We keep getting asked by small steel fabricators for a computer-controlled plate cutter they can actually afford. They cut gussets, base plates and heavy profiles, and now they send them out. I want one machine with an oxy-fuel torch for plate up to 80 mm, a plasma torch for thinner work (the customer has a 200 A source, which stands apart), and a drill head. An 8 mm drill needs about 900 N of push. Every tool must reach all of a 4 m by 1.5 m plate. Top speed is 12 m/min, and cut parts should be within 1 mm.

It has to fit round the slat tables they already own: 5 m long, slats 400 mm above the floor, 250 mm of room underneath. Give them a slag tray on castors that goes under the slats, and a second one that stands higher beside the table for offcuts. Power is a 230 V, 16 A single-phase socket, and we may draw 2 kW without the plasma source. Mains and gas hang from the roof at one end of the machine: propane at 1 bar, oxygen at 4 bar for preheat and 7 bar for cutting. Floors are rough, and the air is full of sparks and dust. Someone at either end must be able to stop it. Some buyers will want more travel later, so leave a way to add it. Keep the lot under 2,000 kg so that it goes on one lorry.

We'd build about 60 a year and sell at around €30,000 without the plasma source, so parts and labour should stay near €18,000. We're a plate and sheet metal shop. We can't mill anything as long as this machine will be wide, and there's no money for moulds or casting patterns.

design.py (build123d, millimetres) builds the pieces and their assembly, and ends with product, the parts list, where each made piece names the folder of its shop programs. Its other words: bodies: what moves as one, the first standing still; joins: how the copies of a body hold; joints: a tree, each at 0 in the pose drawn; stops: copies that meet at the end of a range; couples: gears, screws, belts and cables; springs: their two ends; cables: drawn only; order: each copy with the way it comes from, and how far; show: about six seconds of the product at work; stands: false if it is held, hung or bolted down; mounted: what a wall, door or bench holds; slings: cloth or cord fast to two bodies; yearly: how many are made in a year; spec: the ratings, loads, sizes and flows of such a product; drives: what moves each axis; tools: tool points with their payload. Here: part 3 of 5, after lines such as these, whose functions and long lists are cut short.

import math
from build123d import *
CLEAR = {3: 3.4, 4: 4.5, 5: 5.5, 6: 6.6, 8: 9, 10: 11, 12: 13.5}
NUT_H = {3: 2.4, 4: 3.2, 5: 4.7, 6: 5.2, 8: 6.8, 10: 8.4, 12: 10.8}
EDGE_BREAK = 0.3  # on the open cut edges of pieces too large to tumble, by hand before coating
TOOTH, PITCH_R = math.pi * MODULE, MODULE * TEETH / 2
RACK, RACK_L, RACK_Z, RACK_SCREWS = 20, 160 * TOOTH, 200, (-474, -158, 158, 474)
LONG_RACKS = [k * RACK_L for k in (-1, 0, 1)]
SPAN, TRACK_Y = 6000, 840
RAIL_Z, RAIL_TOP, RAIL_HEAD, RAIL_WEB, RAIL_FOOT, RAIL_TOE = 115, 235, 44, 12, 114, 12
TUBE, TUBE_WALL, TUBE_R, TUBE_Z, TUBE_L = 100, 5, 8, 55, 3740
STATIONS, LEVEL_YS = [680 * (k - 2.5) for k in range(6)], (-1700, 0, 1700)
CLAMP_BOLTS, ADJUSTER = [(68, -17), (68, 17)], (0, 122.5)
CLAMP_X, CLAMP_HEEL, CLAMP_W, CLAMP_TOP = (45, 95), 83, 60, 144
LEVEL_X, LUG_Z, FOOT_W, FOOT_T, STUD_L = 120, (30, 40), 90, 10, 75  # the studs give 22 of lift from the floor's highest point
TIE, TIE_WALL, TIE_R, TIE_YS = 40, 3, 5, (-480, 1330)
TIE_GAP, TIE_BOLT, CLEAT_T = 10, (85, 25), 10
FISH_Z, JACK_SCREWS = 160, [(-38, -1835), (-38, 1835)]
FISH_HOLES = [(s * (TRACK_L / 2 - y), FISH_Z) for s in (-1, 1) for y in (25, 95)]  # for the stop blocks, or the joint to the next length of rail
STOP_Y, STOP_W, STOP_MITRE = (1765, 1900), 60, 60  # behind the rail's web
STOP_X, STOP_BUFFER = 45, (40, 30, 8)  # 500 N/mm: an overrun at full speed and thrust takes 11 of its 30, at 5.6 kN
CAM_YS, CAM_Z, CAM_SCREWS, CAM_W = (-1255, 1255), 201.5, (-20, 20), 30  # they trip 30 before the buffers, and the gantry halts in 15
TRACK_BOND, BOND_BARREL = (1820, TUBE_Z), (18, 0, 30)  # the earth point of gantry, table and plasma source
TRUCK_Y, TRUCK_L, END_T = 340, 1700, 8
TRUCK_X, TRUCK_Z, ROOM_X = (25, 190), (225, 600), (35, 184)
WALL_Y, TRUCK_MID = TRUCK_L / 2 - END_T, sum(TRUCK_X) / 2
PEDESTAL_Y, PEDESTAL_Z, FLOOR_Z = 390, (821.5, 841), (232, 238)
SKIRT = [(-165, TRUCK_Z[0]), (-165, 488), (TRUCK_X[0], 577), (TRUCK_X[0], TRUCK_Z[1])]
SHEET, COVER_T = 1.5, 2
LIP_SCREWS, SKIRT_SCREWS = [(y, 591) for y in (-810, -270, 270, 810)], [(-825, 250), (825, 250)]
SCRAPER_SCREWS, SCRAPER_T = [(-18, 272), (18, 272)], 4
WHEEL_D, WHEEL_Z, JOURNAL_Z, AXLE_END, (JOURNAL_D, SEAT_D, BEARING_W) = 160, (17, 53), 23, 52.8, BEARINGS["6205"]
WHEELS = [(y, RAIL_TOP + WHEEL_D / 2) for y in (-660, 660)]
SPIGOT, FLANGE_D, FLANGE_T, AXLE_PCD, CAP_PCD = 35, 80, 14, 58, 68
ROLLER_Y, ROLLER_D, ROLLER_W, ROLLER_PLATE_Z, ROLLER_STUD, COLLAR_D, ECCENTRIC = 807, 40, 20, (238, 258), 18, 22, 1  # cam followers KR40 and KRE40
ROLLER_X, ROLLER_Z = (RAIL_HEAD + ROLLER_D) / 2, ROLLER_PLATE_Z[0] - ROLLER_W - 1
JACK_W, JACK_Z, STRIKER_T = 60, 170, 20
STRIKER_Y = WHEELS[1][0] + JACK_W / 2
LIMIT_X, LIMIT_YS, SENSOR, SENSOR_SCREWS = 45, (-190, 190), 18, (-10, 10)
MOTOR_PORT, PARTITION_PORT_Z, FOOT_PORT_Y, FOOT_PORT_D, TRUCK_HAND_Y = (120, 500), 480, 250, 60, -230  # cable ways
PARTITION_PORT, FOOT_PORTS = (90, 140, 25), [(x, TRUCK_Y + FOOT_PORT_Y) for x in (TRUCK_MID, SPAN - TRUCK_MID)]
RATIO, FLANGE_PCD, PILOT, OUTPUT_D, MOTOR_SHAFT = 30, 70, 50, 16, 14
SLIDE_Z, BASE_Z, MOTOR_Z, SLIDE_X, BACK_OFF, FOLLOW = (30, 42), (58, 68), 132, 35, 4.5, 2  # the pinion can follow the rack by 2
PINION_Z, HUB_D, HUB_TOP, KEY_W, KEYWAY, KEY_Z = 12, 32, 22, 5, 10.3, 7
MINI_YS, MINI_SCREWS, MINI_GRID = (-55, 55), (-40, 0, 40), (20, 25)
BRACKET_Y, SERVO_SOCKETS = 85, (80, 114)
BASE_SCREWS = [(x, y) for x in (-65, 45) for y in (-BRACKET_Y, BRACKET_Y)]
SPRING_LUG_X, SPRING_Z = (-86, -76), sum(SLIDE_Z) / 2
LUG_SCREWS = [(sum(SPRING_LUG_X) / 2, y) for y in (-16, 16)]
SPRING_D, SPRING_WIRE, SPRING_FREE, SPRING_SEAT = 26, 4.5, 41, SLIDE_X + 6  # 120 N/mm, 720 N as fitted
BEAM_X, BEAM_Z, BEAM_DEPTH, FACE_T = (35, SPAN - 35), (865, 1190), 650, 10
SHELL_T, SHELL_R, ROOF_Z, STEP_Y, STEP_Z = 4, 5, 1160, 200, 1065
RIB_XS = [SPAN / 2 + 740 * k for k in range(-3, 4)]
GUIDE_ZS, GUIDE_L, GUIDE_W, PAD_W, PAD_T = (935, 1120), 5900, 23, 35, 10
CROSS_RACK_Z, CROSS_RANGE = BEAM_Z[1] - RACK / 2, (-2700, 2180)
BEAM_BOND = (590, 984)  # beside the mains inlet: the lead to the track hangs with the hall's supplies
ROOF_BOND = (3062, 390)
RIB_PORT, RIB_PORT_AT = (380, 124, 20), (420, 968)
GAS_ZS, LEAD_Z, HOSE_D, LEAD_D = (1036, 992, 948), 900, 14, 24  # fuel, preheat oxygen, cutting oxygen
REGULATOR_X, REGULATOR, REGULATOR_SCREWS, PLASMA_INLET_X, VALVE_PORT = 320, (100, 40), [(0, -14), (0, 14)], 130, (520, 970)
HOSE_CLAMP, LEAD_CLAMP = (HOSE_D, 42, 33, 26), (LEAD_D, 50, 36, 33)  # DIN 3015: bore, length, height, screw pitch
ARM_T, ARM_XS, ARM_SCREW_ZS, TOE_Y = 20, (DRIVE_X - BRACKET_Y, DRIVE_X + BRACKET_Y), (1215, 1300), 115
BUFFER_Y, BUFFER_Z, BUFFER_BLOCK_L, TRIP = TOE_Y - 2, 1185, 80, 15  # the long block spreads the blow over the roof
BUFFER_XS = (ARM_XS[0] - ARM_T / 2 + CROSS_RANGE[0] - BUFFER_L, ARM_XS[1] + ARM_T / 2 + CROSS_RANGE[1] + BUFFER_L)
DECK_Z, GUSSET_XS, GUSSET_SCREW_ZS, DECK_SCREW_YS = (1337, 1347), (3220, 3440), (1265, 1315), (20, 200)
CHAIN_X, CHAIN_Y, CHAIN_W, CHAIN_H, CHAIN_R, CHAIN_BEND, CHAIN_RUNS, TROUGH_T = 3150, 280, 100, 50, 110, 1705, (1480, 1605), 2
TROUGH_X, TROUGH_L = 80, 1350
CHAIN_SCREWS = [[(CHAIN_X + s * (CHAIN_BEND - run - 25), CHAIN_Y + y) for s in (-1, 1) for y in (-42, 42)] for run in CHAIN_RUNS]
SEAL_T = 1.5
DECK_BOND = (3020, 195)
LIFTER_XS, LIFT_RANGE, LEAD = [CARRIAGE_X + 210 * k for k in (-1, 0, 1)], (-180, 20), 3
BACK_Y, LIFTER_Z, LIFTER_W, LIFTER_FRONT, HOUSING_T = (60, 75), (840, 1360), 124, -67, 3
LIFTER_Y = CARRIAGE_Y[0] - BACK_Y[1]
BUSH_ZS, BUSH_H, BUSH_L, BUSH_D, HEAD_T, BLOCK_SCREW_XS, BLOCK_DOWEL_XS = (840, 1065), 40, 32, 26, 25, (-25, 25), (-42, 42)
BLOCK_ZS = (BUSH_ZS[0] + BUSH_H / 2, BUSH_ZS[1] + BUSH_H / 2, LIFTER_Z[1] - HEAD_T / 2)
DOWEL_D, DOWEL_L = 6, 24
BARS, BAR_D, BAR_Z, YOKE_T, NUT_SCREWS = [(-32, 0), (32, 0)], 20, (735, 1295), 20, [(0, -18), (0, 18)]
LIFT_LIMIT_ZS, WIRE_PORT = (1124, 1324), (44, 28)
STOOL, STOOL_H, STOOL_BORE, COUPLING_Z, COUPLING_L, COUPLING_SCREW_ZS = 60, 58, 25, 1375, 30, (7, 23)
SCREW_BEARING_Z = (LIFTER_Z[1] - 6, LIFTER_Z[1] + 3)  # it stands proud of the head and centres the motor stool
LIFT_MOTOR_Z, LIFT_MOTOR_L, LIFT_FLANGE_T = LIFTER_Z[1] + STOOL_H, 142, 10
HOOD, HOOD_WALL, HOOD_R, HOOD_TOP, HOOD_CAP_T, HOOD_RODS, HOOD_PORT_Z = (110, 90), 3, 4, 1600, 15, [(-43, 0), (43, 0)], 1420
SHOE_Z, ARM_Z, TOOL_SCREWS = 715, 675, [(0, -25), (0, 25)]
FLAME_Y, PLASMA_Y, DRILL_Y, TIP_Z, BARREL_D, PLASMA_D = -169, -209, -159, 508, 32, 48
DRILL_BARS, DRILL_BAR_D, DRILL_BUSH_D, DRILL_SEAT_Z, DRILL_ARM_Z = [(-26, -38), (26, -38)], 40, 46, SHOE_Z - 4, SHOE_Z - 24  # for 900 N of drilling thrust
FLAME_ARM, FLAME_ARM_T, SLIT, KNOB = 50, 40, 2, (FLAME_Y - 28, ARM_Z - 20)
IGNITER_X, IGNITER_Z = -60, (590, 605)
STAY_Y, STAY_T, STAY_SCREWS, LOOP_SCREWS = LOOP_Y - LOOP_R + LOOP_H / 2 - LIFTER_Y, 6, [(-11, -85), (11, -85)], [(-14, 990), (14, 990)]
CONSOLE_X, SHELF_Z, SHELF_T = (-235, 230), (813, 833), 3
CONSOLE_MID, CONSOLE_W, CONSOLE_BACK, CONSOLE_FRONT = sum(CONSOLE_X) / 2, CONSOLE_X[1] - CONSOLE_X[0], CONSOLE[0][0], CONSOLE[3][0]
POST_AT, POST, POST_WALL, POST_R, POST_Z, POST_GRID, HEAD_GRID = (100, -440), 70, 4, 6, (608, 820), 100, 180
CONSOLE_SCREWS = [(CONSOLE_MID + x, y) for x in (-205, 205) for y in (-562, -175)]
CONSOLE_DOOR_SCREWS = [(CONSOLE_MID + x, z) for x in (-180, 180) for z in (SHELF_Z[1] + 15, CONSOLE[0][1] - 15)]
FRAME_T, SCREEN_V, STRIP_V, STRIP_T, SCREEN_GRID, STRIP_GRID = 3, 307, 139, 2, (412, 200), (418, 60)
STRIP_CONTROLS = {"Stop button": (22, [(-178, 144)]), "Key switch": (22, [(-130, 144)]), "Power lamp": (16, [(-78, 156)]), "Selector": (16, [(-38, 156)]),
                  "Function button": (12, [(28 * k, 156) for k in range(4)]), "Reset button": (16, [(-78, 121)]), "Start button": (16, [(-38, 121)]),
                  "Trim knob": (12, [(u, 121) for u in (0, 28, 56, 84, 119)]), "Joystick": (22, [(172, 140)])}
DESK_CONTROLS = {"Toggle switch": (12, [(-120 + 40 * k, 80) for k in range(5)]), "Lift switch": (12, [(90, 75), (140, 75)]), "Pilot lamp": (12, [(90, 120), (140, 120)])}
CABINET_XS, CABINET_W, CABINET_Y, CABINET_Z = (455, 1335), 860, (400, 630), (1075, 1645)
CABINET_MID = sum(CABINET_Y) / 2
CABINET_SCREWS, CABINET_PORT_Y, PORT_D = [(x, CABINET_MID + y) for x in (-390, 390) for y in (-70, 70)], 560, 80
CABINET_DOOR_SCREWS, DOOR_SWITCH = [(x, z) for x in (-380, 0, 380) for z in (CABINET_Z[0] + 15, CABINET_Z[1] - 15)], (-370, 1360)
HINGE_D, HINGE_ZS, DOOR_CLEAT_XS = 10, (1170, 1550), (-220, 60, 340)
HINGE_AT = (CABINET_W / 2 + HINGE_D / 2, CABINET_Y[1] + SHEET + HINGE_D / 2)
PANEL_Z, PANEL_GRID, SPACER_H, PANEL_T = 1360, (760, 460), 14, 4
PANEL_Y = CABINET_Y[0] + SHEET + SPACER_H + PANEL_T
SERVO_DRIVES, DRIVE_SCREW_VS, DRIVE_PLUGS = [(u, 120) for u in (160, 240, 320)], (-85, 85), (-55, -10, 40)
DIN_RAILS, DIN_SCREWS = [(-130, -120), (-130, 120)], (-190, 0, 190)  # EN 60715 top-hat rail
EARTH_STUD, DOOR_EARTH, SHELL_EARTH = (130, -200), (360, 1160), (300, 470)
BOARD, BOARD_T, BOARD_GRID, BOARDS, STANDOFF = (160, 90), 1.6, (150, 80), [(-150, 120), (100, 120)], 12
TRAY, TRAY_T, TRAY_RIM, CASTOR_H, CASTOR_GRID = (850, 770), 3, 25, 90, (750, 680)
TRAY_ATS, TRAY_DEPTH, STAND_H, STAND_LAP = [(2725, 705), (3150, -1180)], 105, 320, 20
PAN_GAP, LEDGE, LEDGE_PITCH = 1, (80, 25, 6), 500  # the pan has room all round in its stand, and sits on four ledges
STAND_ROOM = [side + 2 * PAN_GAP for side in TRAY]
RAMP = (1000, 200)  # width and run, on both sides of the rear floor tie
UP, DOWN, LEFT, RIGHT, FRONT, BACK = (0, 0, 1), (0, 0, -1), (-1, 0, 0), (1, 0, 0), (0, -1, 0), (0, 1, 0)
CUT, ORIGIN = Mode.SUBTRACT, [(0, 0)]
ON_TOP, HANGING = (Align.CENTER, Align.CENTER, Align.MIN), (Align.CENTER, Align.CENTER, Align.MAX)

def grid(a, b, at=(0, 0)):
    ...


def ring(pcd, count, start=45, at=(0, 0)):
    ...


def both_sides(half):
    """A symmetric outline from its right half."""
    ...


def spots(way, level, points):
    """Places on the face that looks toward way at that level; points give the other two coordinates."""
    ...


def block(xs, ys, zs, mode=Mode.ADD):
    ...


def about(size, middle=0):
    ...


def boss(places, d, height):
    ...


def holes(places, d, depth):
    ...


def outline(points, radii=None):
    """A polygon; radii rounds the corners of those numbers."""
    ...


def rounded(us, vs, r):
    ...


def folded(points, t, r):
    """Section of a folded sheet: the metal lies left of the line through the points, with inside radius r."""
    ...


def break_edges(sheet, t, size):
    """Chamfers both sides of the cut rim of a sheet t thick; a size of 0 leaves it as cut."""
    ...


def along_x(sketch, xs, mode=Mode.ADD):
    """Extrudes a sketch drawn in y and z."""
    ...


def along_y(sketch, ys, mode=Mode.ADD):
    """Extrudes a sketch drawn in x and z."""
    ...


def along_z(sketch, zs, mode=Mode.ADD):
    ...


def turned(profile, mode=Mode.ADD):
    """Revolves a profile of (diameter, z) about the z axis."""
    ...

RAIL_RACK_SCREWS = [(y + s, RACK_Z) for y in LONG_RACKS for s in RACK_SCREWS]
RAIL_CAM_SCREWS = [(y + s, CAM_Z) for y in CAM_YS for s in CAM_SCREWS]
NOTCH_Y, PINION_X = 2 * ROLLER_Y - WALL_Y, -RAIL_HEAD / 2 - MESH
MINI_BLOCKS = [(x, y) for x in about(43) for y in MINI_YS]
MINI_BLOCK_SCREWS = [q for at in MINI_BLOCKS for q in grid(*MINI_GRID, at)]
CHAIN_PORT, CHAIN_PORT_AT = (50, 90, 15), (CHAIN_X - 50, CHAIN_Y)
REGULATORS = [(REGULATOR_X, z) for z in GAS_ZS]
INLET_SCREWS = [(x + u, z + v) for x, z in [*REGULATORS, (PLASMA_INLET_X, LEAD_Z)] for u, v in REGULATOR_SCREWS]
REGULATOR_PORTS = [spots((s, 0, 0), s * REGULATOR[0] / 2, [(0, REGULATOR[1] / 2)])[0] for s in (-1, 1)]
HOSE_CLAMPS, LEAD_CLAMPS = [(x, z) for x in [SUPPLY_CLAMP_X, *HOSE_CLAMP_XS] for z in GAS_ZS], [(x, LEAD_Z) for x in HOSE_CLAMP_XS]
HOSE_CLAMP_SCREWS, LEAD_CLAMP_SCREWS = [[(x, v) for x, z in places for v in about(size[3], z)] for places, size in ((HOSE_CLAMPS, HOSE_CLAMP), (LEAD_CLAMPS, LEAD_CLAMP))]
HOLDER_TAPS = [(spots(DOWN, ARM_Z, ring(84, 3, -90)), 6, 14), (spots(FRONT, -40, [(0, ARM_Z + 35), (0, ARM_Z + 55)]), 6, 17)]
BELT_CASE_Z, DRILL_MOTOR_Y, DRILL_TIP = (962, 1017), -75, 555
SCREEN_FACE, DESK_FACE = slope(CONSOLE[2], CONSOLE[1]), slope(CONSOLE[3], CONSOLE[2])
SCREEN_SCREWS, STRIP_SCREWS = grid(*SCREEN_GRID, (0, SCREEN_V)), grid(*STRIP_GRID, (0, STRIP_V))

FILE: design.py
def make_cabinet_door(edge=EDGE_BREAK):
    left, y = -CABINET_W / 2 - 2 * SHEET, CABINET_Y[1]
    with BuildPart() as p:
        along_z(folded([(CABINET_W / 2 - 1, y + SHEET), (left, y + SHEET), (left, y - 14)], SHEET, SHEET), (CABINET_Z[0] + 1, CABINET_Z[1]))
        break_edges(p, SHEET, edge)
        holes(spots(FRONT, y, CABINET_DOOR_SCREWS), 6, SHEET)
        holes(spots(FRONT, CABINET_Y[1], [DOOR_SWITCH]), 22.4, SHEET)
        holes(spots(FRONT, CABINET_Y[1], [DOOR_EARTH]), CLEAR[5], SHEET)
    return p.part


def make_panel_bearer():
    with BuildPart() as p:
        along_z(folded(both_sides([(18, 0), (18, SPACER_H)]), SHEET, SHEET), about(PANEL_GRID[1] + 30, PANEL_Z))
        holes(spots(BACK, SPACER_H, [(0, z) for z in about(PANEL_GRID[1], PANEL_Z)]), 6.4, SHEET)  # M5 clinch nuts
    return p.part


def mounting_panel(rails):
    along_z(rounded(about(PANEL_GRID[0] + 30), about(PANEL_GRID[1] + 30), 5), (-PANEL_T, 0))
    holes(spots(UP, 0, grid(*PANEL_GRID)), 6, PANEL_T)
    holes(spots(UP, 0, [EARTH_STUD]), CLEAR[5], PANEL_T)
    holes(spots(UP, 0, [(u + s, v) for u, v in rails for s in DIN_SCREWS]), 4, PANEL_T)


def make_power_panel():
    with BuildPart() as p:
        mounting_panel(DIN_RAILS)
        holes(spots(UP, 0, [(u, v + s) for u, v in SERVO_DRIVES for s in DRIVE_SCREW_VS]), 4, PANEL_T)
    return p.part


def make_logic_panel():
    with BuildPart() as p:
        mounting_panel(DIN_RAILS[:1])
        holes(spots(UP, 0, [q for at in BOARDS for q in grid(*BOARD_GRID, at)]), 4.2, PANEL_T)  # M3 standoffs
    return p.part


def make_din_rail():
    with BuildPart() as p:
        along_x(outline(both_sides([(13.5, 0), (13.5, 6.5), (17.5, 6.5), (17.5, 7.5), (12.5, 7.5), (12.5, 1)])), about(440))
        holes(spots(UP, 1, [(s, 0) for s in DIN_SCREWS]), CLEAR[4], 1)
    return p.part


def make_rail_unit(width, height, depth):
    """A unit that clips on a top-hat rail, with a row of terminals on each shoulder."""
    with BuildPart() as p:
        half = [(17.5, 7.5), (17.5, 6.5), (16, 6.5), (16, 3), (height / 2, 3), (height / 2, depth - 15), (height / 2 - 18, depth - 15), (height / 2 - 18, depth)]
        along_x(outline(both_sides(half)), about(width))
        with Locations((0, 0, depth - 15)):
            with GridLocations(12, height - 18, int(width // 12), 2):
                Box(6, 6, 6, mode=CUT)
    return p.part


def make_servo_drive():
    with BuildPart() as p:
        block(about(50), about(182), (0, 4))
        block((-25, 10), about(156), (4, 140))
        with Locations(*[(17.5, 0, 20 + 16 * k) for k in range(8)]):
            Box(15, 156, 3)  # heat sink
        for v in DRIVE_PLUGS:
            block((-18, 2), about(32, v), (140, 152))  # motor, encoder and command plugs
        holes(spots(UP, 4, [(0, v) for v in DRIVE_SCREW_VS]), CLEAR[4], 4)
    return p.part


def circuit_board():
    with BuildPart() as p:
        block(about(BOARD[0]), about(BOARD[1]), (0, BOARD_T))
        holes(spots(UP, BOARD_T, grid(*BOARD_GRID)), 3.2, BOARD_T)
    return p.part


def make_relay_board():
    return circuit_board()


def make_lift_board():
    return circuit_board()


# ================================================================ slag trays
def make_pan(edge=EDGE_BREAK):
    y, top = TRAY[1] / 2, TRAY_DEPTH - TRAY_T
    with BuildPart() as p:
        along_x(folded([(-y - TRAY_RIM, top), (-y, top), (-y, 0), (y, 0), (y, top), (y + TRAY_RIM, top)], TRAY_T, TRAY_T), about(TRAY[0] - 2 * TRAY_T))
        break_edges(p, TRAY_T, edge)
        holes(spots(DOWN, 0, grid(*CASTOR_GRID)), CLEAR[10], TRAY_T)
    return p.part


def make_pan_end(edge=EDGE_BREAK):
    x, top = TRAY[0] / 2, TRAY_DEPTH - TRAY_T
    with BuildPart() as p:
        along_y(folded([(x, 0), (x, top), (x + TRAY_RIM, top)], TRAY_T, TRAY_T), about(TRAY[1]))
        break_edges(p, TRAY_T, edge)
    return p.part


def make_stand(edge=EDGE_BREAK):
    y = STAND_ROOM[1] / 2 + TRAY_T
    with BuildPart() as p:
        along_x(folded([(-y, STAND_H), (-y, 0), (y, 0), (y, STAND_H)], TRAY_T, TRAY_T), about(STAND_ROOM[0]))
        along_z(rounded(about(CASTOR_GRID[0] - 200), about(CASTOR_GRID[1] - 200), 40), (0, TRAY_T), CUT)  # to reach the castors' nuts
        break_edges(p, TRAY_T, edge)
        holes(spots(DOWN, 0, grid(*CASTOR_GRID)), CLEAR[10], TRAY_T)
    return p.part


def make_stand_end(edge=EDGE_BREAK):
    with BuildPart() as p:
        along_x(rounded(about(STAND_ROOM[1] + 2 * TRAY_T), (0, STAND_H), 2), (STAND_ROOM[0] / 2, STAND_ROOM[0] / 2 + TRAY_T))
        break_edges(p, TRAY_T, edge)
    return p.part


def make_pan_ledge():
    with BuildPart() as p:
        Box(*LEDGE, align=HANGING)
    return p.part


def make_tray_ramp(edge=EDGE_BREAK):
    """Rises from the floor to the top of the floor tie, and is welded to its side."""
    with BuildPart() as p:
        along_x(folded([(TIE / 2 + RAMP[1], TRAY_T), (TIE / 2, TIE), (TIE / 2, TIE_R)], TRAY_T, TRAY_T), about(RAMP[0]))
        break_edges(p, TRAY_T, edge)
    return p.part


def make_castor():
    with BuildPart() as p:  # stem, fork and wheel as one solid that neither swivels nor rolls
        turned([(46, CASTOR_H - 18), (46, CASTOR_H - 6), (30, CASTOR_H), (10, CASTOR_H), (10, CASTOR_H + 16)])
        for y in (-16, 16):
            along_y(outline([(-14, CASTOR_H - 16), (10, 24), (26, 24), (28, 40), (14, CASTOR_H - 16)]), about(3, y))
        boss(spots(BACK, -20, [(18, 32)]), 10, 40)
        boss(spots(BACK, -12, [(18, 32)]), 64, 24)
    return p.part


# ================================================================ where each copy goes, in the order of assembly
AT, BODIES, JOINS, JOINTS, COUPLES, STOPS, SPRINGS, SLINGS, DRIVES = {}, {}, [], [], [], [], [], [], []
HERE, HALF_TURN = [Location()], Rot(0, 0, 180)
# Set screws, studs, and the screws of wheels, rollers, drives and lifters go in with medium thread locker.


def each(frames, places):
    return [frame * place for frame in frames for place in places]


def toward(frame, way):
    return [round(v, 6) + 0.0 for v in (frame * Pos(way)).position - frame.position]


def point(frame, at=(0, 0, 0)):
    return [round(v, 3) for v in (frame * Pos(at)).position]


def join(kind, first, second):
    """Joins each copy of the longer list to its share of the shorter."""
    count = max(len(first), len(second))
    JOINS.extend([first[k * len(first) // count], second[k * len(second) // count], kind] for k in range(count))


def joint(name, kind, on, moves, frame, axis=UP, **more):
    JOINTS.append({"name": name, "type": kind, "on": on, "moves": moves, "at": point(frame), "axis": toward(frame, axis), **more})


class Group:
    """A sub-assembly with coordinates of its own."""

    def __init__(self, name, body, frame=HERE[0]):
        self.name, self.body, self.frame, self.steps = name, body, frame, []

    def place(self, name, places, body=None, **joins):
        first = len(AT.setdefault(name, []))
        AT[name] += each([self.frame], places)
        copies = [f"{name}-{first + k + 1}" for k in range(len(places))]
        BODIES.setdefault(body or self.body, []).extend(copies)
        for kind, others in joins.items():
            join(kind, copies, others)
        return copies

    def step(self, copies, way, travel):
        self.steps.append({"put": copies, "from": toward(self.frame, way), "travel": travel})

    def put(self, name, places, way=UP, travel=100, body=None, **joins):
        copies = self.place(name, places, body, **joins)
        self.step(copies, way, travel)
        return copies

    def drive_in(self, name, places, travel=40, body=None, **joins):
        """Copies that each come along their own axis."""
        copies, ways = self.place(name, places, body, **joins), [tuple(toward(p, UP)) for p in places]
        for way in dict.fromkeys(ways):
            self.step([c for c, w in zip(copies, ways) if w == way], way, travel)
        return copies

    def reach_in(self, name, places, path, **joins):
        """Copies that come round a corner; the path runs from their place outward."""
        copies = self.place(name, places, **joins)
        self.steps.append({"put": copies, "path": [toward(self.frame, move) for move in path]})
        return copies

    def take(self, group, way, travel):
        self.steps += [{"group": group.name, "steps": group.steps}, {"put": ["@" + group.name], "from": toward(group.frame, way), "travel": travel}]

    def hang(self, group, path):
        self.steps += [{"group": group.name, "steps": group.steps}, {"put": ["@" + group.name], "path": path}]


def lay_bed(name, frame):
    g, support, levels = Group(name + " bed", "track", frame), Group(name + " support", "track", frame), [Pos(0, y) for y in LEVEL_YS]
    feet, stud, sense = each(levels, [HERE[0], HALF_TURN]), [(LEVEL_X, 0)], toward(frame, BACK)[1]
    tube = support.put("Track tube", [Pos(0, 0, TUBE_Z)])
    support.put("Levelling lug", feet, weld=tube)
    support.put("Backing plate", [Pos(0, y) for y in STATIONS], weld=tube)
    support.put("Tie cleat", [Pos(0, sense * (y + (TIE + CLEAT_T) / 2 - TRACK_Y)) for y in TIE_YS], RIGHT, weld=tube)
    g.put("Foot plate", feet, weld=g.put("Packing strip", levels))
    g.drive_in("Levelling screw", each(feet, spots(UP, STUD_L, stud)))
    g.drive_in("Levelling nut", each(feet, spots(UP, LUG_Z[0] - NUT_H[12], stud)), 70)
    g.take(support, UP, 100)
    g.drive_in("Levelling nut", each(feet, spots(UP, LUG_Z[1], stud)), 50)
    return g


def lay_rail(frame):
    g, sides = Group("rail", "track", frame), each([Pos(0, y) for y in STATIONS], [HERE[0], HALF_TURN])
    g.put("Rail", HERE)
    g.drive_in("Jack screw", spots(UP, TUBE_Z + TUBE / 2 + 30, JACK_SCREWS))
    g.put("Rail clamp", sides)
    g.drive_in("Clamp bolt", each(sides, spots(UP, CLAMP_TOP, CLAMP_BOLTS)), 50)
    g.drive_in("Adjusting nut", each(sides, spots(RIGHT, CLAMP_X[1], [ADJUSTER])))
    g.drive_in("Adjusting screw", each(sides, spots(RIGHT, RAIL_FOOT / 2 + 50, [ADJUSTER])), 60)
    g.racks = [g.put("Rack", [Pos(-RAIL_HEAD / 2, y, RACK_Z) * Rot(0, 0, 90)], LEFT)[0] for y in LONG_RACKS]
    g.drive_in("Long rack screw", spots(RIGHT, RAIL_HEAD / 2 - 6, RAIL_RACK_SCREWS), 60)
    g.put("Limit cam", [Pos(RAIL_HEAD / 2, y, CAM_Z) for y in CAM_YS], RIGHT)  # each side homes on its own cam, which squares the beam
    g.drive_in("Cam screw", spots(RIGHT, RAIL_HEAD / 2 + CAM_W, RAIL_CAM_SCREWS), 50)
    ends = [Pos(0, 0, FISH_Z) * Rot(turn, 0, 0) for turn in (180, 0)]
    g.put("Stop block", ends, RIGHT)
    g.drive_in("Stop screw", spots(LEFT, -RAIL_WEB / 2, FISH_HOLES))
    g.drive_in("Track buffer", each(ends, spots(FRONT, STOP_Y[0], [(STOP_X, 0)])), 15)
    return g


def build_drive(name, frame, carrier, travel, rack, sense, offset):
    """Servo, gearbox and pinion on a sprung slide; offset is the pinion's distance along the rack from a gap."""
    slide, pinion, rotor = name + " slide", name + " pinion", name + " rotor"
    g, phase = Group(name + " drive", slide, frame), [Rot(0, 0, -math.degrees(offset % TOOTH / PITCH_R))]
    base = g.put("Drive base", HERE, body=carrier)
    g.put("Slide rail", [Pos(0, y) for y in MINI_YS], DOWN, 30, carrier)
    g.drive_in("Slide rail screw", spots(DOWN, BASE_Z[0] - 5.5, [(x, y) for x in MINI_SCREWS for y in MINI_YS]), body=carrier)
    for pair in (MINI_BLOCKS[:2], MINI_BLOCKS[2:]):
        g.put("Slide block", [Pos(at) for at in pair], RIGHT, 120)
    plate = g.put("Drive plate", HERE, DOWN)
    g.drive_in("Slide block screw", spots(DOWN, SLIDE_Z[0], MINI_BLOCK_SCREWS))
    case, output, hub = g.place("Gearbox", HERE), g.place("Gearbox output", phase, pinion), g.place("Gearbox input", HERE, rotor)
    g.step(case + output + hub, UP, 100)
    g.drive_in("Gearbox screw", spots(DOWN, SLIDE_Z[0], ring(FLANGE_PCD, 4)[::3]))
    g.put("Shaft key", phase, toward(phase[0], RIGHT), 10, pinion)
    gear = g.put("Pinion", phase, DOWN, 50, pinion)
    g.drive_in("Pinion washer", spots(DOWN, -PINION_Z, ORIGIN), 15, pinion)
    g.drive_in("Pinion screw", spots(DOWN, -PINION_Z, ORIGIN), 25, pinion)
    g.put("Pinion guard", HERE, LEFT, 70)
    g.drive_in("Gearbox screw", spots(DOWN, SLIDE_Z[0] - SHEET, ring(FLANGE_PCD, 4)[1:3]), 80)
    motor = g.place("Servo motor", [Pos(0, 0, MOTOR_Z)]) + g.place("Servo rotor", [Pos(0, 0, MOTOR_Z)], rotor)
    g.step(motor, UP, 50)
    g.drive_in("Servo screw", spots(UP, MOTOR_Z + 8, ring(FLANGE_PCD, 4)), 140)
    along = [(0, SPRING_Z)]
    g.drive_in("Spring rod", spots(LEFT, SPRING_LUG_X[0] - FOLLOW - 10, along))
    g.drive_in("Spring nut", spots(LEFT, -SLIDE_X, along), 70)
    g.drive_in("Spring washer", spots(LEFT, 2 - SPRING_SEAT, along), 70)
    spring = g.drive_in("Mesh spring", spots(LEFT, -SPRING_SEAT, along), 70)
    lug = g.put("Spring lug", HERE, LEFT, 40, carrier)
    g.drive_in("Spring lug screw", spots(UP, BASE_Z[1], LUG_SCREWS), body=carrier)
    g.drive_in("Mesh nut", spots(LEFT, SPRING_LUG_X[0] - FOLLOW, along))  # it stands clear in use, and draws the pinion out of mesh for service
    joint(slide, "slide", carrier, slide, frame * Pos(0, 0, SLIDE_Z[1] + 10), LEFT, range=[0, BACK_OFF])
    joint(pinion, "hinge", slide, pinion, frame * Pos(0, 0, SLIDE_Z[1]))
    joint(rotor, "hinge", slide, rotor, frame * Pos(0, 0, MOTOR_Z))
    STOPS.extend([{"joint": slide, "at": 0, "between": gear + [rack]}, {"joint": slide, "at": BACK_OFF, "between": case + base}])
    SPRINGS.append({"copy": spring[0], "from": [slide, point(frame, (-SPRING_SEAT, 0, SPRING_Z))], "to": [carrier, point(frame, (SPRING_LUG_X[1], 0, SPRING_Z))]})
    COUPLES.append({"follows": pinion, "drive": travel, "ratio": sense * math.degrees(1 / PITCH_R), "between": gear + [rack]})  # it rolls on over the next lengths of rack
    COUPLES.append({"follows": rotor, "drive": pinion, "ratio": RATIO, "between": hub + output, "unit": True})
    g.motor = motor
    return g


def fit_wheel(truck, name, place):
    hub = Group(name, name, truck.frame * place)
    axle = truck.put("Axle", [place], LEFT)
    truck.drive_in("Axle screw", each([place], spots(UP, FLANGE_T - 8, ring(AXLE_PCD, 4))), 70)
    wheel = hub.put("Wheel", HERE)
    for z in (JOURNAL_Z, JOURNAL_Z + BEARING_W):
        hub.step(hub.place("Wheel bearing", [Pos(0, 0, z)], press=wheel) + hub.place("Wheel bearing inner ring", [Pos(0, 0, z)], "gantry", press=axle), UP, 50)
    hub.put("Wheel cap", [Pos(0, 0, WHEEL_Z[1])])
    hub.drive_in("Wheel cap screw", spots(UP, WHEEL_Z[1] + 4, ring(CAP_PCD, 3)))
    truck.take(hub, UP, 60)
    truck.drive_in("Axle washer", [place * Pos(0, 0, WHEEL_Z[1])])
    truck.drive_in("Axle end screw", [place * Pos(0, 0, WHEEL_Z[1] + 4)])
    joint(name, "hinge", "gantry", name, Pos(point(hub.frame, (0, 0, JOURNAL_Z + BEARING_W))), LEFT)

def fit_roller(truck, name, side, y):
    kind, place = "Eccentric roller" if side < 0 else "Side roller", Pos(side * ROLLER_X, y, ROLLER_Z)
    truck.step(truck.place(kind, [place], name) + truck.place(kind + " stud", [place]), DOWN, 50)
    truck.reach_in("Roller nut", spots(UP, ROLLER_PLATE_Z[1], [(side * ROLLER_X, y)]), [(0, 0, 20), (-250, 0, 0)])
    joint(name, "hinge", "gantry", name, truck.frame * place * Pos(0, 0, ROLLER_W / 2))


def build_truck(name, frame, main, rack):
    g, ends, sense = Group(name + " truck", "gantry", frame), (-1, 1), -1 if main else 1
    hubs = spots(LEFT, ROOM_X[0], WHEELS)
    wall = g.put("Wheel wall", HERE)
    g.put("Wheel seat", hubs, RIGHT, weld=wall)
    inside = g.put("Truck floor", HERE, RIGHT, weld=wall)
    inside = inside + g.put("Truck partition", [Pos(0, s * (PEDESTAL_Y - 3)) for s in ends], RIGHT, 200, weld=wall)
    inside += g.put("Truck deck", [Pos(0, s * (WALL_Y + PEDESTAL_Y) / 2) for s in ends[main:]], weld=wall)
    if main:
        inside += g.put("Post deck", HERE, weld=wall)
    far_wall = g.put("Truck wall", HERE, RIGHT, weld=inside)
    g.put("Pedestal top", HERE, weld=wall + far_wall)
    for s in ends:
        end = g.put("Truck end", [Pos(0, s * (WALL_Y + END_T / 2))], (0, s, 0), weld=wall + far_wall)
        g.put("Cover lug", [Pos(SKIRT[0][0], *SKIRT_SCREWS[s > 0])], LEFT, weld=end)
        if main:
            g.put("Roller plate", [Pos(0, s * ROLLER_Y)], DOWN, weld=end + wall)
    g.put("Drive bracket", [Pos(0, 0, RACK_Z + BASE_Z[0] - ARM_T / 2) * Rot(turn, 0, 0) * Pos(0, BRACKET_Y) for turn in (180, 0)], LEFT, weld=wall)
    strikers = g.put("Striker", [Pos(0, s * (STRIKER_Y - STRIKER_T / 2)) for s in ends], DOWN, weld=inside[:1])
    for side in (wall, far_wall):
        join("weld", strikers, side)
    g.drive_in("Wall grommet", spots(LEFT, TRUCK_X[0], [MOTOR_PORT]), snap=wall)
    for s, end, place in zip(ends, ("front", "rear"), hubs):
        fit_wheel(g, f"{name} {end} wheel", place)
        if main:
            fit_roller(g, f"{end} outer roller", -1, s * ROLLER_Y)
            fit_roller(g, f"{end} inner roller", 1, s * ROLLER_Y)
        g.put("Rail scraper", [Pos(0, s * (TRUCK_L + SCRAPER_T) / 2)], (0, s, 0))
        g.drive_in("Scraper screw", spots((0, s, 0), s * (TRUCK_L / 2 + SCRAPER_T), SCRAPER_SCREWS))
    g.drive_in("Floor grommet", spots(DOWN, FLOOR_Z[0], [(TRUCK_MID, 0)]), snap=inside[:1])
    if main:
        way_in = [(0, PEDESTAL_Y + TRUCK_HAND_Y, 0), (-300, 0, 0)]
        g.reach_in("Partition edging", spots(BACK, 6 - PEDESTAL_Y, [(TRUCK_MID, PARTITION_PORT_Z)]), way_in, snap=inside[1:2])
    fit_switches(g, each(spots(DOWN, FLOOR_Z[0], [(LIMIT_X, y) for y in LIMIT_YS]), [Rot(0, 0, 90)]))
    drive = build_drive(name, frame * Pos(PINION_X, 0, RACK_Z), "gantry", "long travel", rack, sense, sense * (TRACK_Y - TRUCK_Y))
    g.take(drive, UP, 450)
    g.drive_in("Drive base screw", spots(UP, RACK_Z + BASE_Z[1], [(PINION_X + x, y) for x, y in BASE_SCREWS]))
    g.put("Truck cover", HERE, LEFT, 250)
    g.drive_in("Cover screw", spots(LEFT, TRUCK_X[0] - COVER_T, LIP_SCREWS) + spots(LEFT, SKIRT[0][0] - COVER_T, SKIRT_SCREWS))
    g.motor = drive.motor
    return g


def fit_switches(g, places):
    g.drive_in("Limit switch", places)
    g.drive_in("Switch screw", each(places, spots(UP, SENSOR - 4, [(x, 0) for x in SENSOR_SCREWS])), 28)


def weld_beam():
    g = Group("beam", "gantry")
    floor = g.put("Beam floor", HERE)
    face = g.put("Beam face", HERE, FRONT, weld=floor)
    ribs = g.put("Beam rib", [Pos(x, 0) for x in RIB_XS], UP, 350, weld=floor)
    join("weld", ribs, face)
    g.drive_in("Rib edging", [spots(RIGHT, x + 3, [RIB_PORT_AT])[0] for x in RIB_XS], snap=ribs)
    g.put("Inlet plate", HERE, UP, 250, weld=floor)
    roof = Group("middle roof", "gantry")
    middle = roof.put("Middle beam roof", HERE, weld=floor + face)
    roof.drive_in("Chain pad", spots(DOWN, STEP_Z - SHELL_T, [(x, CHAIN_Y) for x, y in CHAIN_SCREWS[0][::2]]), weld=middle)
    g.take(roof, UP, 150)
    left, right = [g.put(name + " beam roof", HERE, UP, 150, weld=floor + face) for name in ("Left", "Right")]
    join("weld", left + right, middle)
    for x, way, roof in ((BEAM_X[0] - 5, LEFT, left), (BEAM_X[1] + 5, RIGHT, right)):
        g.put("Beam end", [Pos(x, 0)], way, weld=floor + face + roof)
    g.put("Beam foot", FEET, DOWN, weld=floor)
    g.put("Buffer block", BUFFERS, weld=left + right)
    g.put("Cabinet pad", [Pos(at + x, 0) for at in CABINET_XS for x, y in CABINET_SCREWS[::2]], weld=left)
    for x in (0, TROUGH_L):
        g.put("Chain trough", [Pos(CHAIN_X, CHAIN_Y, STEP_Z) * turn * Pos(x, 0) for turn in (HALF_TURN, HERE[0])], UP, 150, weld=left + right)
    # The box is straightened to 2 and stress-relieved by vibration. The pads are then clamped to a straightedge, shimmed to the face and stitch-welded,
    # so that they lie within 0.2 whatever its bow, and are ground in one set-up in place of plano-milling
    g.put("Guide pad", [Pos(SPAN / 2, 0, z) for z in GUIDE_ZS], FRONT, weld=face)
    g.put("Rack pad", [Pos(SPAN / 2, FACE_T, CROSS_RACK_Z)], weld=face)
    g.drive_in("Beam grommet", spots(DOWN, BEAM_Z[0], FOOT_PORTS), snap=floor)
    g.drive_in("Chain port edging", spots(UP, STEP_Z, [CHAIN_PORT_AT]), 70, snap=middle)
    return g


def fit_earth(g, place, t):
    """A stud of its own through metal that is masked from the paint; lug and nut lie on the far side."""
    inside = place * Pos(0, 0, -t) * Rot(180, 0, 0)
    g.drive_in("Earth screw", [place], 15)
    g.drive_in("Earth lug", [inside], 15)
    g.drive_in("Earth nut", [inside * Pos(0, 0, 1)], 15)


def fit_bond(g, place, body=None):
    """The end of a 16 mm2 bonding lead, on bare metal."""
    g.drive_in("Bond lug", [place], body=body)
    g.drive_in("Bond screw", [place * Pos(0, 0, 3)], body=body)


def fit_gas_lines(g):
    """Each gas passes a flashback arrestor, a regulator and a shut-off valve before it enters the machine's hose."""
    inlet, outlet = each(REGULATOR_PORTS, [Pos(0, 0, SEAL_T)])
    for name, frame in zip(("fuel", "preheat oxygen", "cutting oxygen"), GAS_LINES):
        line = Group(name + " line", "gantry", frame)
        line.put("Fuel regulator" if name == "fuel" else "Oxygen regulator", HERE)
        line.drive_in("Sealing washer", REGULATOR_PORTS)
        line.drive_in("Fuel inlet" if name == "fuel" else "Inlet union", [inlet])
        line.step(line.place("Gas valve", [outlet]) + line.place("Valve coil", [outlet]), RIGHT, 40)
        g.take(line, UP, 100)
    g.drive_in("Plasma inlet", spots(BACK, BEAM_DEPTH, [(PLASMA_INLET_X, LEAD_Z)]))
    g.drive_in("Inlet screw", spots(BACK, BEAM_DEPTH + REGULATOR[1], INLET_SCREWS), 100)
    for name, size, places, screws in (("Hose clamp", HOSE_CLAMP, HOSE_CLAMPS, HOSE_CLAMP_SCREWS), ("Lead clamp", LEAD_CLAMP, LEAD_CLAMPS, LEAD_CLAMP_SCREWS)):
        g.drive_in(name, spots(BACK, BEAM_DEPTH, places))
        g.drive_in("Hose clamp screw", spots(BACK, BEAM_DEPTH + size[2], screws), 50)
    g.drive_in("Valve gland", spots(BACK, BEAM_DEPTH, [VALVE_PORT]))


def build_lifter(name, x):
    g, screw, drill = Group(name + " lifter", "carriage", Pos(x, LIFTER_Y)), name + " screw", name == "drill"
    ram, lift, top, bars = name + " ram", name + " lift", LIFTER_Z[1], DRILL_BARS if drill else BARS
    back, guides = g.put("Lifter back", HERE), []

    def fasten(z):
        for pin, u in zip(("Block dowel", "Diamond pin"), BLOCK_DOWEL_XS):
            g.drive_in(pin, spots(BACK, BACK_Y[1] - DOWEL_L, [(u, z)]), press=back)
        g.drive_in("Block screw", spots(BACK, BACK_Y[1] - 9, [(u, z) for u in BLOCK_SCREW_XS]))

    fit_switches(g, spots(FRONT, BACK_Y[0], [(0, z) for z in LIFT_LIMIT_ZS]))
    for level, z in zip(("lower", "upper"), BUSH_ZS):
        guide = Group(f"{name} {level} guide", "carriage", g.frame * Pos(0, 0, z))
        guides += guide.put("Drill bush block" if drill else "Bush block", HERE)
        guide.drive_in("Drill bush" if drill else "Guide bush", spots(UP, BUSH_H - BUSH_L, bars), 50, press=guides[-1:])
        g.take(guide, FRONT, 100)
        fasten(z + BUSH_H / 2)
    g.put("Drill bar" if drill else "Lifting bar", [Pos(q) for q in bars], DOWN, 500, ram)
    nut, spindle = g.place("Lead nut", HERE, ram), g.place("Lead screw", HERE, screw)
    g.step(nut + spindle, UP, 300)
    bridge = g.put("Drill yoke" if drill else "Yoke", HERE, UP, 120, ram)
    g.drive_in("Bar screw", spots(UP, BAR_Z[1] + YOKE_T - 9, bars), 50, ram)
    g.drive_in("Lead nut screw", spots(UP, BAR_Z[1] + YOKE_T - 9, NUT_SCREWS), 50, ram)
    head, seat = g.put("Lifter head", [Pos(0, 0, top - HEAD_T)]), [Pos(0, 0, SCREW_BEARING_Z[0])]
    fasten(BLOCK_ZS[2])
    g.step(g.place("Screw bearing", seat, press=head) + g.place("Screw bearing inner ring", seat, screw, press=spindle), UP, 50)
    for z in (0, 5):  # the second nut locks the first
        g.put("Bearing nut", [Pos(0, 0, SCREW_BEARING_Z[1] + z)], body=screw)
    g.put("Coupling", [Pos(0, 0, COUPLING_Z)], body=screw)
    g.put("Motor stool", HERE)
    kind = "Feed motor" if drill else "Lift motor"
    motor = g.place(kind, [Pos(0, 0, LIFT_MOTOR_Z)]) + g.place(kind + " shaft", [Pos(0, 0, LIFT_MOTOR_Z)], screw)
    g.step(motor, UP, 40)
    g.drive_in("Lift motor screw", spots(UP, LIFT_MOTOR_Z + LIFT_FLANGE_T, ring(FLANGE_PCD, 4)), 220)
    g.drive_in("Coupling screw", spots(FRONT, -9, [(0, COUPLING_Z + z) for z in COUPLING_SCREW_ZS]), body=screw)
    hood = g.put("Motor hood", HERE, UP, 220)
    g.put("Hood sleeve", HERE, UP, 250, glue=head)
    g.drive_in("Hood grommet", spots(RIGHT, HOOD[0] / 2, [(WIRE_PORT[1], HOOD_PORT_Z)]), snap=hood)
    g.drive_in("Hood rod", spots(UP, HOOD_TOP + HOOD_CAP_T + 7, HOOD_RODS), 280)
    g.put("Hood cap", HERE)
    g.drive_in("Hood nut", spots(UP, HOOD_TOP + HOOD_CAP_T, HOOD_RODS))
    bellows = g.put("Drill bellows" if drill else "Bellows", HERE, DOWN, 140, glue=guides[:1])
    if not drill:
        g.put("Lifter shoe", HERE, DOWN, 40, ram, glue=bellows)
        g.drive_in("Bar screw", spots(DOWN, SHOE_Z + 9, bars), 50, ram)
    joint(lift, "slide", "carriage", ram, g.frame * Pos(0, bars[0][1], BUSH_ZS[1]), range=LIFT_RANGE)
    joint(screw, "hinge", "carriage", screw, g.frame * Pos(0, 0, top))
    STOPS.extend([{"joint": lift, "at": LIFT_RANGE[0], "between": nut + guides[1:]}, {"joint": lift, "at": LIFT_RANGE[1], "between": bridge + head}])
    COUPLES.append({"follows": screw, "drive": lift, "ratio": -360 / LEAD, "between": spindle + nut, "unit": True})
    SLINGS.append([bellows[0], "carriage", ram])
    # the screw locks itself and is 35% efficient; the peak is at the lift board's 3.2 A limit
    if drill:
        DRIVES.append({"joint": lift, "by": motor, "rated": 1000, "peak": 1440, "speed": 10.7})  # 1.37 N m at 215 rpm; the encoder holds the feed of 2.3 mm/s and counts the depth
    else:
        DRIVES.append({"joint": lift, "by": motor, "rated": 470, "peak": 680, "speed": 25})  # 0.65 N m at 500 rpm; arc voltage or the desk's switch sets the height
    return g


def fit_stay(g):
    g.put("Chain stay", HERE, UP, 100)
    g.drive_in("Stay screw", spots(UP, ARM_Z + STAY_T, STAY_SCREWS))


def build_flame_station():
    g, axis = Group("flame station", "flame ram", Pos(LIFTER_XS[0], LIFTER_Y)), [Pos(0, FLAME_Y)]
    clamp = g.put("Flame clamp", HERE)
    g.step(g.place("Flame torch", axis, clamp=clamp) + g.place("Flame nozzle", axis), UP, 200)
    g.drive_in("Clamp knob", spots(RIGHT, FLAME_ARM / 2, [KNOB]), 60)
    g.put("Igniter bracket", axis, DOWN, 120)
    g.put("Igniter", [Pos(IGNITER_X, FLAME_Y)], DOWN, 180)
    middle = [(FLAME_Y, sum(IGNITER_Z) / 2)]
    g.drive_in("Igniter screw", spots(RIGHT, BARREL_D / 2 + 10, middle) + spots(LEFT, IGNITER_X - 17.9, middle))
    fit_stay(g)
    g.put("Tool spacer", HERE)
    return g, FRONT, "Flame arm screw", spots(DOWN, ARM_Z - FLAME_ARM_T, TOOL_SCREWS)


def build_plasma_station():
    g, axis = Group("plasma station", "plasma ram", Pos(LIFTER_XS[1], LIFTER_Y)), [Pos(0, PLASMA_Y)]
    g.put("Plasma arm", HERE)
    g.put("Plasma holder", axis)
    g.drive_in("Holder screw", spots(DOWN, ARM_Z - 20, ring(84, 3, -90, (0, PLASMA_Y))))
    g.step(g.place("Plasma torch", axis) + g.place("Plasma nozzle", axis), UP, 260)
    g.drive_in("Torch screw", each(axis, HOLDER_TAPS[1][0]))
    fit_stay(g)
    g.put("Tool spacer", HERE)
    return g, FRONT, "Plasma arm screw", spots(DOWN, ARM_Z - 20, TOOL_SCREWS)


def build_drill_station():
    g, axis = Group("drill station", "drill ram", Pos(LIFTER_XS[2], LIFTER_Y)), [Pos(0, DRILL_Y)]
    g.put("Drill arm", HERE, glue=["Drill bellows-1"])
    spindle, motor = g.place("Drill spindle", axis, "spindle"), g.place("Drill motor", [Pos(0, DRILL_Y + DRILL_MOTOR_Y)])
    quill = g.place("Drill quill", axis)
    g.step(quill + g.place("Drill belt case", axis) + motor + spindle, UP, 100)
    g.drive_in("Drill arm screw", spots(DOWN, DRILL_ARM_Z, grid(60, 60, (0, DRILL_Y))), 100)
    g.put("Drill bit", axis, DOWN, 50, "spindle", clamp=spindle)
    joint("spindle", "hinge", "drill ram", "spindle", g.frame * Pos(0, DRILL_Y, SHOE_Z + 100))
    DRIVES.append({"joint": "spindle", "by": quill + spindle, "rated": 2.5, "peak": 5.5, "speed": 8400})  # 370 W at 1400 rpm
    return g, DOWN, "Drill bar screw", spots(DOWN, DRILL_ARM_Z, DRILL_BARS)


def fit_controls(g, face, controls, panel):
    for name, (thread, points) in controls.items():
        heads = g.drive_in(name, each([face], spots(UP, 0, points)))
        g.drive_in(f"Panel nut M{thread}", each([face], spots(DOWN, -panel, points)), 30)
        if name in ("Stop button", "Main switch"):
            g.put(name + " block", each([face], spots(UP, 0, points)), toward(face, DOWN), 30, clamp=heads)


def build_console():
    g, frame = Group("console", "gantry"), SCREEN_FACE * Pos(0, 0, FRAME_T)
    shell = g.put("Console shell", HERE)
    g.drive_in("Clinch nut", spots(FRONT, CONSOLE_BACK - SHEET, CONSOLE_DOOR_SCREWS[1::2]), press=shell)
    floor = g.put("Console floor", HERE, DOWN, weld=shell)
    g.drive_in("Clinch nut", spots(FRONT, CONSOLE_BACK - SHEET, CONSOLE_DOOR_SCREWS[::2]) + spots(UP, SHELF_Z[1] + SHEET, CONSOLE_SCREWS), 15, press=floor)
    g.put("Console left side", [Pos(CONSOLE_X[0], 0)], LEFT, weld=shell + floor)
    g.put("Console right side", [Pos(CONSOLE_X[1], 0)], RIGHT, weld=shell + floor)
    g.drive_in("Console grommet", spots(UP, SHELF_Z[1] + SHEET, [POST_AT]), snap=floor)
    g.drive_in("Screen frame", [SCREEN_FACE])
    g.step(g.place("Controller", [frame]) + g.place("Screen", [frame]), toward(frame, UP), 80)
    g.drive_in("Controller screw", each([SCREEN_FACE], spots(DOWN, -SHEET, SCREEN_SCREWS)))
    g.drive_in("Key strip", [frame])
    g.drive_in("Strip screw", each([frame], spots(UP, STRIP_T, STRIP_SCREWS)))
    g.drive_in("Strip nut", each([SCREEN_FACE], spots(DOWN, -SHEET, STRIP_SCREWS)))
    fit_controls(g, frame * Pos(0, 0, STRIP_T), STRIP_CONTROLS, STRIP_T)
    g.drive_in("Desk plate", [DESK_FACE])
    fit_controls(g, DESK_FACE * Pos(0, 0, SHEET), DESK_CONTROLS, 2 * SHEET)
    g.put("Console door", HERE, BACK)
    g.drive_in("Cover screw", spots(BACK, CONSOLE_BACK + SHEET, CONSOLE_DOOR_SCREWS))
    return g


PANELS = each(spots(BACK, PANEL_Y, [(x, PANEL_Z) for x in CABINET_XS]), [HALF_TURN])
# units on the top-hat rails: cabinet, rail, place along it, and width, height and depth
RAIL_UNITS = {"Terminal row": (0, 0, -220, (204, 60, 50)), "Drill contactor": (0, 0, -60, (45, 80, 90)), "Drive contactor": (0, 0, -5, (45, 80, 90)), "Breaker": (0, 0, 50, (36, 82, 75)),
              "Valve contactor": (0, 1, -215, (45, 80, 90)), "Safety relay": (0, 1, -150, (45, 100, 110)), "Logic supply": (0, 1, -70, (55, 110, 100)), "Power supply": (0, 1, 20, (63, 125, 115)),
              "Signal terminals": (1, 0, -295, (96, 60, 50)), "Height controller": (1, 0, -185, (110, 100, 70)), "Logic module": (1, 0, -20, (180, 110, 60))}


def build_cabinet(k, name, switch):
    g, panel = Group(name + " cabinet", "gantry", Pos(CABINET_XS[k], 0)), Group(name + " panel", "gantry", PANELS[k])
    shell = g.put("Cabinet shell", HERE)
    g.drive_in("Clinch nut", spots(FRONT, CABINET_Y[1] - SHEET, CABINET_DOOR_SCREWS), press=shell)
    for side, x in zip(("left", "right"), about(PANEL_GRID[0])):
        bearer = Group(f"{name} {side} bearer", "gantry", g.frame * Pos(x, CABINET_Y[0] + SHEET))
        channel = bearer.put("Panel bearer", HERE, weld=shell)
        bearer.drive_in("Clinch nut", spots(FRONT, SPACER_H - SHEET, [(0, z) for z in about(PANEL_GRID[1], PANEL_Z)]), press=channel)
        g.take(bearer, BACK, 260)
    hinge_side = g.put("Cabinet side", [Pos(CABINET_W / 2, CABINET_MID)], RIGHT, weld=shell)
    g.put("Cabinet side", [Pos(-CABINET_W / 2, CABINET_MID) * HALF_TURN], LEFT, weld=shell)
    hinges = [Pos(*HINGE_AT, z) for z in HINGE_ZS]
    g.put("Hinge pin", hinges, RIGHT, weld=hinge_side)
    g.drive_in("Cabinet grommet", spots(UP, CABINET_Z[0] + SHEET, [(0, CABINET_PORT_Y)]), snap=shell)
    fit_earth(g, spots(DOWN, CABINET_Z[0], [SHELL_EARTH])[0], SHEET)
    panel.put(name + " panel", HERE)
    fit_earth(panel, spots(DOWN, -PANEL_T, [EARTH_STUD])[0], PANEL_T)
    for row, (u, v) in enumerate(DIN_RAILS[:2 - k]):
        rail = panel.put("Top hat rail", [Pos(u, v)])
        panel.drive_in("Panel screw", spots(UP, 1, [(u + s, v) for s in DIN_SCREWS]))
        for unit, (cabinet, on, at, size) in RAIL_UNITS.items():
            if (cabinet, on) == (k, row):
                panel.put(unit, [Pos(at, v)], RIGHT, 450, clamp=rail)
    if k == 0:
        panel.put("Servo drive", spots(UP, 0, SERVO_DRIVES))
        panel.drive_in("Servo drive screw", spots(UP, 4, [(u, v + s) for u, v in SERVO_DRIVES for s in DRIVE_SCREW_VS]), 170)
    else:
        corners = [q for at in BOARDS for q in grid(*BOARD_GRID, at)]
        panel.put("Board standoff", spots(UP, -PANEL_T, corners), DOWN, press=["Logic panel-1"])
        for board, at in zip(("Relay board", "Lift board"), BOARDS):
            panel.put(board, spots(UP, STANDOFF - PANEL_T, [at]))
        panel.drive_in("Board screw", spots(UP, STANDOFF - PANEL_T + BOARD_T, corners))
    g.take(panel, UP, 260)
    g.drive_in("Cover screw", spots(BACK, PANEL_Y, grid(*PANEL_GRID, (0, PANEL_Z))))
    g.door = Group(name + " door", "gantry", g.frame)
    leaf = g.door.put("Cabinet door", HERE)
    g.door.put("Hinge eye", hinges, BACK, weld=leaf)
    g.door.drive_in("Cable cleat", spots(FRONT, CABINET_Y[1], [(x, DOOR_SWITCH[1]) for x in DOOR_CLEAT_XS]), glue=leaf)
    fit_earth(g.door, spots(BACK, CABINET_Y[1] + SHEET, [DOOR_EARTH])[0], SHEET)
    fit_controls(g.door, spots(BACK, CABINET_Y[1] + SHEET, [DOOR_SWITCH])[0], {switch: (22, ORIGIN)}, SHEET)
    return g


def weld_box(g, name, z):
    box = g.put(name, [Pos(0, 0, z)])
    for turn in (HERE[0], HALF_TURN):
        g.put(name + " end", [turn * Pos(0, 0, z)], toward(turn, RIGHT), weld=box)
    return box


def build_tray(name, at, raised):
    g = Group(name, name, Pos(at))
    joint(name, "slide", "track", name, g.frame, LEFT, range=[0, TRAY[0]], loose=True)  # it stands free on the floor and rolls any way
    base = weld_box(g, "Stand" if raised else "Pan", CASTOR_H)
    if raised:
        pan = Group("raised pan", name, g.frame)
        seat = CASTOR_H + STAND_H - STAND_LAP
        ledges = g.put("Pan ledge", spots(UP, seat, grid(LEDGE_PITCH, STAND_ROOM[1] - LEDGE[1])), weld=base)
        join("weld", weld_box(pan, "Pan", seat), ledges)  # from below, through the stand's floor
        g.take(pan, UP, 50)
    g.put("Castor", spots(UP, 0, grid(*CASTOR_GRID)), DOWN)
    for x, y in grid(*CASTOR_GRID):
        g.reach_in("Castor nut", spots(UP, CASTOR_H + TRAY_T, [(x, y)]), [(0, 0, 30), (-x / 2, -y / 2, 0), (0, 0, -70)] if raised else [(0, 0, 120)])
    return g


TRACKS, TRUCKS = [[Pos(0, y), Pos(SPAN, y) * HALF_TURN] for y in (TRACK_Y, TRUCK_Y)]
FEET = each(TRUCKS, [HERE[0], Pos(2 * TRUCK_MID, 0) * HALF_TURN])
BUFFERS = [Pos(BUFFER_XS[0], BUFFER_Y), Pos(BUFFER_XS[1], BUFFER_Y) * HALF_TURN]
GAS_LINES = spots(BACK, BEAM_DEPTH, REGULATORS)
BONDS = {"track": TRACKS[0] * spots(RIGHT, TUBE / 2, [TRACK_BOND])[0], "beam": spots(LEFT, BEAM_X[0] - 10, [BEAM_BOND])[0],
         "roof": spots(UP, STEP_Z, [ROOF_BOND])[0], "deck": spots(UP, DECK_Z[1], [DECK_BOND])[0]}
# the trucks' strikers meet the buffers; further lengths of track add their length to the range
LONG_RANGE = about(2 * (STOP_Y[0] - STOP_BUFFER[1] - STRIKER_Y), TRACK_Y - TRUCK_Y)
